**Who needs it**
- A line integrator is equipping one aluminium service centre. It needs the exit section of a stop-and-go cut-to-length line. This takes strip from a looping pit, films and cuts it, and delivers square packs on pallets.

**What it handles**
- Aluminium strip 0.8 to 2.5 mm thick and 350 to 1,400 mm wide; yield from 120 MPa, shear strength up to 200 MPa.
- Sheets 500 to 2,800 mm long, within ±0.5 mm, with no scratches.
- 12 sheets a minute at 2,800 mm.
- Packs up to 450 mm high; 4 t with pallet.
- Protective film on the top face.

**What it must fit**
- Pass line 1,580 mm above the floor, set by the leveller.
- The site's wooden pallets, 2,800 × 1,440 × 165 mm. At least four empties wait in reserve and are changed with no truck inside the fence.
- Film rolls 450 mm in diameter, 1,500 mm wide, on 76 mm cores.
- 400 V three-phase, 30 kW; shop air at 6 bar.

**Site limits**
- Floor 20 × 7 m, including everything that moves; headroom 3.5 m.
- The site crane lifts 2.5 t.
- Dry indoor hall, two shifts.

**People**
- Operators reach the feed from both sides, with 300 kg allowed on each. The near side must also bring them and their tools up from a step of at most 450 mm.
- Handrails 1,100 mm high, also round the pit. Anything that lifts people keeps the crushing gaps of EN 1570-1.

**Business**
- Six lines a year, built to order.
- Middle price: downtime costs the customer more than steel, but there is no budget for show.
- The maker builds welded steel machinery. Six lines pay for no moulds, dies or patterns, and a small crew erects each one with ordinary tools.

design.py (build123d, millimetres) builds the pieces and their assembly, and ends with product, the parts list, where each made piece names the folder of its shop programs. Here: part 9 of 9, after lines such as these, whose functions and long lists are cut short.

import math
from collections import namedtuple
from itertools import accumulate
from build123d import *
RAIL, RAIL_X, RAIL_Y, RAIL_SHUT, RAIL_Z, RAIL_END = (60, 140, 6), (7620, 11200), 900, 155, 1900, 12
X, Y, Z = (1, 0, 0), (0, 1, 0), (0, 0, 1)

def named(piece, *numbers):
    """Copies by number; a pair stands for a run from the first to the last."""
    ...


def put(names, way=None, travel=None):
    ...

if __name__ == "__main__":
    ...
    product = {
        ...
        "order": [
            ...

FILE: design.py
            {"group": "gantry beam weldment 2", "steps": [
                put(["Gantry beam-2"]), put(named("Gantry leg", 2, 4), (0, -1, 0), 130), put(named("Gantry foot", 2, 4), (0, -1, 0), 180),
                put(named("Beam cap", 2, 4), Z, 140), put(named("Knee", 2, 4), (0, -1, 0), 70), put(named("Bearing pad", 2, 4), Z, 110),
                put(named("Cross pad", 2, 4, 6), Z, 10), put(named("Width motor cheek", 1, 2), (0, -1, 0), 210), put(["Width motor plate-1"], Z, 250),]},
            put(["@gantry beam weldment 2"], Z, 10), put(named("Anchor", (11, 18)), Z, 20), put(["Bearing 30 housing-3", "Bearing 30 ring-3"], Z, 90),
            put(["Bearing 30 housing-4", "Bearing 30 ring-4"], Z, 90), put(["Bearing 30 housing-5", "Bearing 30 ring-5"], Z, 90),
            put(["Bearing 30 housing-6", "Bearing 30 ring-6"], Z, 90), put(["Bolt M14x25-5"], Y, 50), put(["Bolt M14x25-6"], Y, 50),
            put(["Bolt M14x25-7"], Y, 50), put(["Bolt M14x25-8"], Y, 50), put(["Bolt M14x25-9"], Y, 50), put(["Bolt M14x25-10"], Y, 50),
            put(["Bolt M14x25-11"], Y, 50), put(["Bolt M14x25-12"], Y, 50),
            {"group": "cross member 1", "steps": [
                put(["Cross member-1"]), put(named("Cross cap", 1, 2), Z, 110), put(["Cross riser-1"], (0, -1, 0), 150), put(["Cross riser-2"], Y, 150),
                put(["Cross foot-1"], (0, -1, 0), 110), put(["Cross foot-2"], Y, 110), put(named("Shaft lug", (1, 4)), Z, 150), put(named("Slider", 1, 4), Z, 10),
                put(["Rail shaft-1"], (0, -1, 0), 2110), put(named("Set screw M6x10", 5, 8), (-1, 0, 0), 20),]},
            put(["@cross member 1"], Z, 10),
            {"group": "cross member 2", "steps": [
                put(["Cross member-2"]), put(named("Cross cap", 3, 4), Z, 110), put(["Cross riser-3"], (0, -1, 0), 150), put(["Cross riser-4"], Y, 150),
                put(["Cross foot-3"], (0, -1, 0), 110), put(["Cross foot-4"], Y, 110), put(named("Shaft lug", (5, 8)), Z, 150), put(named("Slider", 2, 5), Z, 10),
                put(["Rail shaft-2"], (0, -1, 0), 2110), put(named("Set screw M6x10", 6, 9), (-1, 0, 0), 20),]},
            put(["@cross member 2"], Z, 10),
            {"group": "cross member 3", "steps": [
                put(["Cross member-3"]), put(named("Cross cap", 5, 6), Z, 110), put(["Cross riser-5"], (0, -1, 0), 150), put(["Cross riser-6"], Y, 150),
                put(["Cross foot-5"], (0, -1, 0), 110), put(["Cross foot-6"], Y, 110), put(named("Shaft lug", (9, 12)), Z, 150), put(named("Slider", 3, 6), Z, 10),
                put(["Rail shaft-3"], (0, -1, 0), 2110), put(named("Set screw M6x10", 7, 10), (-1, 0, 0), 20),]},
            put(["@cross member 3"], Z, 10), put(named("Bolt M10x25", (29, 40)), Z, 30),
            {"group": "near rail", "steps": [
                put(["Near rail-1"]), put(named("Slider pad", (1, 3)), Z, 10), put(["Near head plate-1"], Z, 260), put(["Near tail plate-1"], Z, 260),
                put(named("Tamper hanger", 1, 2), (0, -1, 0), 50), put(named("Tamper plate", 1, 2), Y, 40),
                {"group": "flap tube weldment", "steps": [
                    put(["Flap tube-1"]), put(["Flap arm-1"], (-1, 0, 0), 20), put(named("Flap arm", (2, 7)), X, 420), put(["Flap arm-8"], X, 190),
                    put(["Flap arm-17"], (-1, 0, 0), 30), put([*named("Flap ledge", (1, 4)), "Magazine cap-5"], (0, -1, 0), 70), put(["Flap pivot-1"], (-1, 0, 0), 40), put(["Flap drive pivot-1"], X, 40),]},
                put(["@flap tube weldment"], (0, 0, -1), 10), put(["Flap key-1"], Y, 30), put(["Bearing 25 housing-1", "Bearing 25 ring-1"], (-1, 0, 0), 50),
                put(named("Bolt M14x25", 13, 14), (-1, 0, 0), 50), put(["Set screw M6x6-5"], Z, 20), put(["Flap actuator-1", "Flap actuator hub-1"], X, 210),
                put(named("Cap screw M8x20", (4, 7)), X, 180), put(["Washer M10-1"], X, 10), put(["Bolt M10x25-41"], X, 30),
                put(named("Roller track", (1, 4)), (0, 0, -1), 400), put(named("Cap screw M5x20", (5, 16)), (0, -1, 0), 20),
                put(["Air cylinder-2", "Air rod-2"], (0, -1, 0), 10), put(["Air cylinder-3", "Air rod-3"], (0, -1, 0), 10),
                put(named("Cap screw M5x90", (5, 12)), (0, -1, 0), 100), put(["Tamper bar-1"], Y, 10), put(named("Cap screw M8x20", 12, 13), Y, 50),
                put(["Tamper shoe-1"], Y, 10), put(named("Shoe pin", (1, 3)), Y, 20),
                put(["Profile rail-1", *named("Profile carriage", 1, 2)], Y, 10), {**put(named("Cap screw M5x20", (29, 58)), Y, 30), "aside": {"Profile carriage-1": [60, 0, 0]}},
                {"group": "end stop", "steps": [
                    put(["Stop hanger-1"]), put(["Stop face-1"], (-1, 0, 0), 160), put(["Stop nut lug-1"], Z, 70), put(["Stop nut-1"], X, 50),
                    put(named("Cap screw M6x25", 1, 2), X, 30), put(["Stop shoe-1"], (-1, 0, 0), 150), put(["Stop pad-1"], (-1, 0, 0), 150),
                    put(named("Shoe pin", (7, 10)), (-1, 0, 0), 20),]},
                put(["@end stop"], Y, 150), put(named("Cap screw M5x20", (59, 66)), Y, 30), put(["Stop screw-1"], X, 3070),
                put(["Bearing 20 housing-3", "Bearing 20 ring-3"], (-1, 0, 0), 40), put(named("Bolt M10x25", 43, 44), (-1, 0, 0), 50), put(["Set screw M6x6-7"], Z, 10),
                put(["Small motor-1", "Small motor sleeve-1"], X, 130), put(named("Cap screw M8x20", (16, 19)), X, 170), put(["Washer M8-3"], X, 10),
                put(["Bolt M8x16-12"], X, 30), put(named("Right hand nut", 1, 2), Y, 50), put(named("Cap screw M6x25", (3, 6)), Y, 30),]},
            put(["@near rail"], Y, 300),
            {"group": "far rail", "steps": [
                put(["Far rail-1"]), put(named("Slider pad", (4, 6)), Z, 10), put(["Far head plate-1"], Z, 260), put(["Far tail plate-1"], Z, 260),
                put(named("Tamper hanger", 3, 4), Y, 50), put(named("Tamper plate", 3, 4), (0, -1, 0), 40),
                {"group": "flap tube weldment 2", "steps": [
                    put(["Flap tube-2"]), put(["Flap arm-9"], (-1, 0, 0), 20), put(named("Flap arm", (10, 15)), X, 420), put(["Flap arm-16"], X, 190),
                    put(["Flap arm-18"], (-1, 0, 0), 30), put([*named("Flap ledge", (5, 8)), "Magazine cap-6"], Y, 70), put(["Flap pivot-2"], (-1, 0, 0), 40), put(["Flap drive pivot-2"], X, 40),]},
                put(["@flap tube weldment 2"], (0, 0, -1), 10), put(["Flap key-2"], Y, 30), put(["Bearing 25 housing-2", "Bearing 25 ring-2"], (-1, 0, 0), 50),
                put(named("Bolt M14x25", 15, 16), (-1, 0, 0), 50), put(["Set screw M6x6-6"], Z, 20), put(["Flap actuator-2", "Flap actuator hub-2"], X, 210),
                put(named("Cap screw M8x20", (8, 11)), X, 180), put(["Washer M10-2"], X, 10), put(["Bolt M10x25-42"], X, 30),
                put(named("Roller track", (5, 8)), (0, 0, -1), 400), put(named("Cap screw M5x20", (17, 28)), Y, 20),
                put(["Air cylinder-4", "Air rod-4"], Y, 20), put(["Air cylinder-5", "Air rod-5"], Y, 20), put(named("Cap screw M5x90", (13, 20)), Y, 100),
                put(["Tamper bar-2"], (0, -1, 0), 10), put(named("Cap screw M8x20", 14, 15), (0, -1, 0), 50),
                put(["Tamper shoe-2"], (0, -1, 0), 10), put(named("Shoe pin", (4, 6)), (0, -1, 0), 20),
                put(named("Left hand nut", 1, 2), (0, -1, 0), 50), put(named("Cap screw M6x25", (7, 10)), (0, -1, 0), 30),]},
            {"put": ["@far rail"], "path": [(0, -RAIL_Y, 0), (0, 0, -50)]}, put(named("Cap screw M8x90", (1, 24)), Z, 100), put(named("Right hand screw", 1, 2), (0, -1, 0), 1080),
            put(["Coupling-1"], Y, 60), put(["Coupling-2"], Y, 60), put(named("Left hand screw", 1, 2), Y, 1280), put(named("Spring pin", (2, 5)), Z, 60),
            put(named("Set screw M6x6", (8, 11)), Z, 10), put(["Sprocket-5"], (0, 0, -1), 10), put(named("Sprocket", 6, 7), Y, 60),
            put(["Axis motor-1", "Axis motor shaft-1"], Y, 60), put(named("Bolt M10x25", (45, 48)), Y, 210), put(["Set screw M6x10-11"], (0, 0, -1), 30),
            put(named("Set screw M6x10", 12, 13), Z, 30), {"put": ["Short chain-49"], "in_place": "threaded"}, {"put": ["Width chain-1"], "in_place": "threaded"},
            {"group": "chain guard weldment", "steps": [
                put(["Chain guard-1"]), put(named("Chain guard end", 1, 2), Z, 130),]},
            put(["@chain guard weldment"], Y, 80), put(named("Cap screw M6x12", (13, 16)), Z, 20), put(named("Wheel stop", 3, 4), Z, 450),
            put(["Bolt M10x25-55"], (-1, 0, 0), 30), put(["Bolt M10x25-56"], X, 30),
            {"group": "fork carriage", "steps": [
                put(["Carriage tie-1"]), put(named("Carriage side", 1, 2), Z, 290), put(named("Fork frame", 1, 2), Z, 590),
                put(named("Carriage stub", 1, 2), (-1, 0, 0), 20), put(named("Carriage stub", 3, 4), X, 20), put(named("Stack lug", 3, 4), (0, 0, -1), 10),
                put(["Wall beam-1"], Z, 470), put(["Wall beam-2"], Z, 370), put(["Wall beam-3"], Z, 70), put(named("Slat", (1, 4)), Z, 550),
                {"group": "fitted wheel 5", "steps": [
                    put(["Wheel-5"]), put(["Bush 30-5"], (-1, 0, 0), 30),]},
                put(["@fitted wheel 5"], (-1, 0, 0), 30),
                {"group": "fitted wheel 6", "steps": [
                    put(["Wheel-6"]), put(["Bush 30-6"], (-1, 0, 0), 30),]},
                put(["@fitted wheel 6"], (-1, 0, 0), 30),
                {"group": "fitted wheel 7", "steps": [
                    put(["Wheel-7"]), put(["Bush 30-7"], (-1, 0, 0), 30),]},
                put(["@fitted wheel 7"], X, 30),
                {"group": "fitted wheel 8", "steps": [
                    put(["Wheel-8"]), put(["Bush 30-8"], (-1, 0, 0), 30),]},
                put(["@fitted wheel 8"], X, 30), put(named("Fork liner", (1, 4)), Z, 160), put(named("Washer M10", (3, 6)), (0, -1, 0), 10),
                put(named("Washer M10", (7, 10)), Y, 10), put(named("Bolt M10x40", (5, 8)), (0, -1, 0), 40), put(named("Bolt M10x40", (9, 12)), Y, 40),
                put(["Ram barrel-1", "Ram rod-1"], (0, 0, -1), 70), put(["Ram pin-6"], (-1, 0, 0), 100), put(["Washer M12-12"], X, 10), put(["Bolt M12x25-12"], X, 30),]},
            put(["@fork carriage"], Z, 500), put(named("Wheel stop", 5, 6), Z, 150), put(["Bolt M10x25-57"], (-1, 0, 0), 30), put(["Bolt M10x25-58"], X, 30),
            put(["Ram pin-5"], (-1, 0, 0), 100), put(["Washer M12-11"], X, 10), put(["Bolt M12x25-11"], X, 30), put(["Pinion-1"], (-1, 0, 0), 140),
            put(["Small motor-2", "Small motor sleeve-2"], X, 130), put(named("Cap screw M8x20", (22, 25)), X, 170), put(["Washer M8-6"], X, 10),
            put(["Bolt M8x16-15"], X, 30),
            {"group": "forks", "steps": [
                put(["Fork yoke-1"]), put(named("Fork", 1, 2), Z, 60), put(["Rack-1"], Z, 50), put(["Bolt M10x40-13"], Y, 50),]},
            put(["@forks"], Y, 1600), put(named("Fork stop", 1, 2), X, 100),
            {"group": "roof beam weldment", "steps": [
                put(["Roof beam-1"]), put(named("Roof brace", 1, 2), Z, 80), put(named("Roof end", 1, 2), Z, 120), put(named("Roof end", 3, 4), Z, 110),]},
            put(["@roof beam weldment"], Z, 160), put(["Bolt M10x25-59"], X, 30), put(["Bolt M10x25-60"], X, 30), put(["Bolt M10x25-61"], (-1, 0, 0), 30),
            put(["Bolt M10x25-62"], (-1, 0, 0), 30), put(["Bolt M10x25-63"], Y, 30), put(["Bolt M10x25-64"], Y, 30), put(["Bolt M10x25-65"], Y, 30),
            put(["Bolt M10x25-66"], Y, 30), put(named("Anchor", (19, 23)), Z, 20), put(["Anchor-24"], Z, 20), put(["Anchor-25"], Z, 20),
            put(named("Anchor", (26, 30)), Z, 20), put(["Pallet-3"], (0, -1, 0), 1100), put(["Pallet-4"], (0, -1, 0), 1450), put(["Pallet-5"], (0, -1, 0), 1450),
            put(["Pallet-6"], (0, -1, 0), 1450), put(["Pallet-7"], (0, -1, 0), 1450),
            {"group": "platform lift", "steps": [
                put(["Platform arm-1"]), put(["Platform beam-1"], Z, 500), put(["Platform arm-2"], Z, 990), put(["Platform beam-2"], Z, 510),
                put(["Platform pivot tube-1"], (-1, 0, 0), 80),
                put(named("Platform rod lug", 1, 2), (-1, 0, 0), 60), put(["Platform inner stub-1"], (0, -1, 0), 30), put(["Platform inner stub-2"], Y, 30),
                put(["Platform inner stub-3"], (0, -1, 0), 30), put(["Platform inner stub-4"], Y, 30), put(["Bush 30-9"], (0, -1, 0), 30), put(["Bush 30-10"], Y, 30),
                {"group": "fitted platform arm 2", "steps": [
                    put(["Platform arm-3"]), put(["Platform outer tie-1"], Z, 480), put(["Platform arm-4"], Z, 250), put(["Platform outer stub-1"], (0, -1, 0), 30),
                    put(["Platform outer stub-2"], Y, 30), put(["Platform outer stub-3"], (0, -1, 0), 30), put(["Platform outer stub-4"], Y, 30),
                    put(["Bush 30-11"], (0, -1, 0), 30), put(["Bush 30-12"], Y, 30),]},
                put(["@fitted platform arm 2"], (0.5361, 0, -0.8442), 1180), put(named("Arm spacer", 1, 2), X, 500),
                put(["Ram pin-7"], (0, -1, 0), 90), put(["Ram pin-8"], Y, 90),
                put(["Washer M12-13"], Y, 10), put(["Washer M12-14"], (0, -1, 0), 10), put(["Bolt M12x25-13"], Y, 30), put(["Bolt M12x25-14"], (0, -1, 0), 30),
                {"group": "fitted platform pivot block", "steps": [
                    put(["Platform pivot block-1"]), put(["Bush 30-13"], (0, -1, 0), 30),]},
                put(["@fitted platform pivot block"], (0, -1, 0), 30),
                {"group": "fitted platform pivot block 2", "steps": [
                    put(["Platform pivot block-2"]), put(["Bush 30-14"], (0, -1, 0), 30),]},
                put(["@fitted platform pivot block 2"], Y, 30),
                {"group": "fitted platform pivot block 3", "steps": [
                    put(["Platform pivot block-3"]), put(["Bush 30-15"], (0, -1, 0), 30),]},
                put(["@fitted platform pivot block 3"], (0, -1, 0), 30),
                {"group": "fitted platform pivot block 4", "steps": [
                    put(["Platform pivot block-4"]), put(["Bush 30-16"], (0, -1, 0), 30),]},
                put(["@fitted platform pivot block 4"], Y, 30),
                {"group": "fitted wheel 9", "steps": [
                    put(["Wheel-9"]), put(["Bush 30-17"], (0, -1, 0), 30),]},
                put(["@fitted wheel 9"], (0, -1, 0), 30),
                {"group": "fitted wheel 10", "steps": [
                    put(["Wheel-10"]), put(["Bush 30-18"], (0, -1, 0), 30),]},
                put(["@fitted wheel 10"], Y, 30),
                {"group": "fitted wheel 11", "steps": [
                    put(["Wheel-11"]), put(["Bush 30-19"], (0, -1, 0), 30),]},
                put(["@fitted wheel 11"], (0, -1, 0), 30),
                {"group": "fitted wheel 12", "steps": [
                    put(["Wheel-12"]), put(["Bush 30-20"], (0, -1, 0), 30),]},
                put(["@fitted wheel 12"], Y, 30),
                {"group": "platform ram tie weldment", "steps": [
                    put(["Platform ram tie-1"]), put(named("Platform tie plate", 1, 2), Z, 80), put(named("Platform floor lug", 1, 2), Z, 50),]},
                put(["@platform ram tie weldment"], (0, -1, 0), 10),
                {"group": "platform end tie weldment", "steps": [
                    put(["Platform end tie-1"]), put(named("Platform tie plate", 3, 4), Z, 90),]},
                put(["@platform end tie weldment"], Z, 10),
                {"group": "platform end tie weldment 2", "steps": [
                    put(["Platform end tie-2"]), put(named("Platform tie plate", 5, 6), Z, 90), put(["Frame rod-1"], Z, 10),]},
                put(["@platform end tie weldment 2"], Z, 10),
                {"group": "platform floor channel weldment", "steps": [
                    put(["Platform floor channel-1"]), put(named("Frame foot", 5, 6), Z, 110),]},
                put(["@platform floor channel weldment"], (0, -1, 0), 60),
                {"group": "platform floor channel weldment 2", "steps": [
                    put(["Platform floor channel-2"]), put(named("Frame foot", 7, 8), Z, 110),]},
                put(["@platform floor channel weldment 2"], Y, 60), put(named("Bolt M10x25", 69, 70), (0, -1, 0), 30), put(named("Bolt M10x25", 71, 72), Y, 30),
                put(named("Bolt M10x25", 73, 74), (0, -1, 0), 30), put(named("Bolt M10x25", 75, 76), Y, 30), put(named("Bolt M10x25", 77, 78), (0, -1, 0), 30),
                put(named("Bolt M10x25", 79, 80), Y, 30), put(named("Bolt M10x25", 81, 82), (0, -1, 0), 30), put(named("Bolt M10x25", 83, 84), Y, 30),
                put(["Wheel stop-7"], Y, 60), put(["Wheel stop-8"], (0, -1, 0), 60), put(["Bolt M10x25-67"], (0, -1, 0), 30), put(["Bolt M10x25-68"], Y, 30),
                {"put": ["Ram barrel-2", "Ram rod-2"], "path": [(-15, 0, 45), (-150, 0, 0), (0, 0, 1400)]}, put(["Ram pin-9"], (0, -1, 0), 100), put(["Ram pin-10"], (0, -1, 0), 100), put(["Washer M12-15"], Y, 10),
                put(["Washer M12-16"], Y, 10), put(["Bolt M12x25-15"], Y, 30), put(["Bolt M12x25-16"], Y, 30),
                {"group": "deck weldment", "steps": [
                    put(["Deck-1"]), put(["Deck channel-1"], (0, -1, 0), 60), put(["Deck channel-2"], Y, 60), put(["Outer skirt-1"], Z, 140),
                    put(["Inner skirt-1"], Z, 140), put(["End skirt-1"], Z, 260), put(named("Skirt tab", 1, 2), (-1, 0, 0), 20),
                    put(named("Platform post", (1, 5)), Z, 10), put(["Button post-1"], Z, 10), put(["Near handrail-1"], Z, 10), put(["Near knee rail-1"], Z, 430),
                    put(["End handrail-1"], Z, 50), put(["End knee rail-1"], X, 40), put(["Short tube-1"], Z, 10), put(named("Short bar", 1, 2), (-1, 0, 0), 40),
                    {"group": "near gate", "steps": [
                        put(["Long tube-6"]), put(named("Long tube", 2, 3), Z, 10), put(["Near gate bar-1"], Y, 40), put(["Long tube-7"], Z, 10),
                        put(["Hinge pin-1", "Hinge knuckle-1"], X, 10), put(["Hinge pin-2", "Hinge knuckle-2"], X, 10)]},
                    put(["@near gate"], (0, -1, 0), 60), put(["Gate stop-1"], (0, -1, 0), 20),]},
                put(["@deck weldment"], X, 1100), put(["Cable duct-1"], Z, 970), put(named("Bolt M10x25", 85, 86), (0, -1, 0), 30),
                put(named("Bolt M10x25", 87, 88), Y, 30), put(["Bolted skirt-1"], Z, 260), put(named("Bolt M8x16", (16, 19)), (-1, 0, 0), 30),
                put(["Gate switch-1"], (0, -1, 0), 20), put(named("Cap screw M4x12", 1, 2), (0, -1, 0), 40),
                put(["Long safety edge-1"], (0, -1, 0), 30), put(["Long safety edge-2"], Y, 30), put(named("End safety edge", 1, 2), (0, -1, 0), 710),
                put(named("Cap screw M4x8", (1, 5)), (0, -1, 0), 20), put(named("Cap screw M4x8", (6, 10)), Y, 20),
                put(named("Cap screw M4x8", (11, 13)), (-1, 0, 0), 20), put(named("Cap screw M4x8", (14, 16)), X, 20),]},
            put(["@platform lift"], Z, 10), put(["Anchor-31"], Z, 20), put(["Anchor-32"], Z, 20), put(["Anchor-33"], Z, 20), put(["Anchor-34"], Z, 60),
            {"group": "far deck weldment", "steps": [
                put(["Far deck-1"]), put(["Cheek bracket-1"], (0, -1, 0), 960), put(["Base bracket-1"], (0, -1, 0), 960), put(["Joist-1"], (0, -1, 0), 420),
                put(["Joist-2"], Y, 390), put(["Joist-3"], Y, 70), put(named("Bracket flange", 1, 2), Z, 610), put(["Far skirt-1"], Z, 140),
                put(named("Far end skirt", 1, 2), Z, 140), put(named("Platform post", (6, 9)), Z, 10), put(["Button post-2"], Z, 10), put(["Long tube-1"], Z, 10),
                put(["Far knee rail-1"], Y, 50), put(named("Short tube", 2, 3), Z, 50), put(["Short bar-3"], (-1, 0, 0), 40),
                put(["Short bar-4"], X, 40),
                {"group": "far gate", "steps": [
                    put(["Short tube-4"]), put(named("Long tube", 4, 5), Z, 10), put(["Short bar-9"], Y, 40), put(["Short tube-5"], Z, 10),
                    put(["Hinge pin-3", "Hinge knuckle-3"], X, 10), put(["Hinge pin-4", "Hinge knuckle-4"], X, 10)]},
                put(["@far gate"], Y, 60), put(["Gate stop-2"], Y, 20),]},
            put(["@far deck weldment"], Y, 10), put(["Bolt M12x25-17"], Y, 30), put(["Bolt M12x25-18"], Y, 30), put(["Bolt M12x25-19"], Y, 30),
            put(["Bolt M12x25-20"], Y, 30), put(["Bolt M12x25-21"], Y, 30), put(["Bolt M12x25-22"], Y, 30), put(["Bolt M12x25-23"], Y, 30),
            put(["Bolt M12x25-24"], Y, 30), put(named("Pendant", 1, 2), Z, 210), put(["Stop button-1"], (0, -1, 0), 10), put(["Stop button-2"], (-1, 0, 0), 50),
            put(named("Cap screw M4x8", 17, 18), (0, -1, 0), 70), put(named("Cap screw M4x8", 19, 20), (0, -1, 0), 60), put(["Cap screw M4x8-21"], (0, -1, 0), 70),
            put(["Cap screw M4x8-22"], (0, -1, 0), 70), put(["Cap screw M4x8-23"], (0, -1, 0), 60), put(["Cap screw M4x8-24"], (0, -1, 0), 60),
            {"group": "guard top rail weldment", "steps": [
                put(["Guard top rail-1"]), put(named("Tall post", 1, 2), Z, 2880), put(["Tall post foot-1"], (0, -1, 0), 100), put(["Tall post foot-2"], Y, 100),
                put(named("Tall post cap", 1, 2), Z, 10), put(["Gate upright-1"], (-1, 0, 0), 40), put(["Guard low rail-1"], (-1, 0, 0), 60),
                put(["Guard upright-1"], (-1, 0, 0), 40), put(["Guard mid rail-1"], (-1, 0, 0), 60), put(["Guard mid rail-2"], (-1, 0, 0), 40),
                put(named("Guard gate rail", 1, 2), (-1, 0, 0), 70), put(["Guard rod-1"], Z, 10),]},
            put(["@guard top rail weldment"], Z, 10), put(named("Anchor", (35, 38)), Z, 20),
            {"group": "pit handrail weldment", "steps": [
                put(["Pit handrail-1"]), put(named("Pit return", 1, 2), Z, 50), put(named("Pit post", (1, 6)), (0, -1, 0), 50),
                put(named("Pit post", 7, 8), (0, -1, 0), 70), put(named("Pit foot", (1, 8)), (0, -1, 0), 60), put(["Pit knee rail-1"], (-1, 0, 0), 4620),
                put(["Toe board-1"], Z, 510), put(named("Toe return", 1, 2), Z, 510),]},
            put(["@pit handrail weldment"], Z, 10),
            {"group": "pit handrail weldment 2", "steps": [
                put(["Pit handrail-2"]), put(named("Pit return", 3, 4), Z, 50), put(named("Pit post", (9, 16)), (0, -1, 0), 50),
                put(named("Pit foot", (9, 16)), (0, -1, 0), 60), put(["Pit knee rail-2"], (-1, 0, 0), 4620), put(["Toe board-2"], Z, 510),
                put(named("Toe return", 3, 4), Z, 510), put(["Sensor plate-3"], (0, -1, 0), 100),]},
            put(["@pit handrail weldment 2"], Z, 10), put(["Anchor-39"], Z, 220), put(["Anchor-40"], Z, 220), put(["Anchor-41"], Z, 220), put(["Anchor-42"], Z, 220),
            put(["Anchor-43"], Z, 220), put(["Anchor-44"], Z, 220), put(["Anchor-45"], Z, 220), put(["Anchor-46"], Z, 220), put(["Anchor-47"], Z, 220),
            put(["Anchor-48"], Z, 220), put(["Anchor-49"], Z, 220), put(["Anchor-50"], Z, 220), put(named("Anchor", (51, 54)), Z, 20), put(["Anchor-55"], Z, 220),
            put(["Anchor-56"], Z, 220), put(["Anchor-57"], Z, 220), put(["Anchor-58"], Z, 220), put(["Anchor-59"], Z, 220), put(["Anchor-60"], Z, 220),
            put(["Anchor-61"], Z, 220), put(["Anchor-62"], Z, 220), put(["Anchor-63"], Z, 220), put(["Anchor-64"], Z, 220), put(["Anchor-65"], Z, 220),
            put(["Anchor-66"], Z, 220), put(named("Anchor", (67, 70)), Z, 20), put(["Terminal box-1"], Y, 10),
            {"group": "terminal plate", "steps": [
                put(["Mounting plate-1"]), put(["Terminal strip-1"], Z, 260), put(named("Cap screw M4x8", 25, 26), Y, 60), put(named("Standoff", (1, 9)), Y, 10),
                put(["Distribution board-1"], Y, 10), put(named("Cap screw M4x8", (27, 35)), Y, 20),]},
            put(["@terminal plate"], Y, 130), put(named("Cap screw M8x20", (26, 29)), Y, 140), put(["Terminal box lid-1"], Y, 10),
            put(named("Ladder stile", 1, 2), Y, 10), put(named("Short bar", (5, 8)), Y, 40),
            put(named("Cap screw M6x12", (17, 20)), Y, 20), put(["Valve island-1"], Z, 220), put(named("Cap screw M6x25", 11, 12), Y, 100), put(["Washer M8-7"], Y, 10),
            put(named("Washer M8", 8, 9), Z, 10), put(["Bolt M8x12-8"], Y, 20), put(named("Bolt M8x12", 9, 10), Z, 20), put(["Power pack-1"], Z, 10),
            put(["Light sensor-1"], X, 120), put(["Light sensor-2"], (0, 0, -1), 50), put(named("Light sensor", 3, 4), Z, 170),
            {"put": named("Cap screw M4x12", 3, 4), "path": [(0, 0, -60), (150, 0, 0), (0, 0, 300)]}, put(["Cap screw M4x12-5"], (0, 0, -1), 60), put(["Cap screw M4x12-6"], (0, 0, -1), 60),
            put(named("Cap screw M4x12", 7, 8), Y, 60), put(named("Cap screw M4x12", 9, 10), (0, -1, 0), 60),
            put(["Loop scanner-1"], (0, -1, 0), 20), put(named("Cap screw M4x12", 15, 16), (0, -1, 0), 80),
            put(["Stop button-3"], X, 20), put(named("Cap screw M4x8", 36, 37), X, 60),
            put(["Stop button-4"], X, 20), put(named("Cap screw M4x8", 38, 39), X, 60),
            put(["Stop button-5"], X, 20), put(named("Cap screw M4x8", 40, 41), X, 60),
            put(["Stop button-6"], X, 20), put(named("Cap screw M4x8", 42, 43), X, 60),
        ],
        "tolerances": {"together": [["Shear side", "Gib"]]},
        "stands": False,
        # The floor holds these by the anchors; the levelling feet and the power pack only stand on it
        "mounted": [*named("Base side", 1, 2), *named("Anchor lug", (1, 4)), *named("Anchor", (1, 70)), "Table foot-1", *named("Lift floor channel", 1, 2),
                    *named("Frame foot", (1, 8)), *named("Levelling foot", (1, 17)), *named("Gantry foot", (1, 4)), *named("Magazine foot", (1, 6)),
                    *named("Platform floor channel", 1, 2), *named("Tall post foot", 1, 2), *named("Pit foot", (1, 16)), "Power pack-1"],
        "spec": {"grams": 12000000, "volts": 400, "watts": 30000},
    }
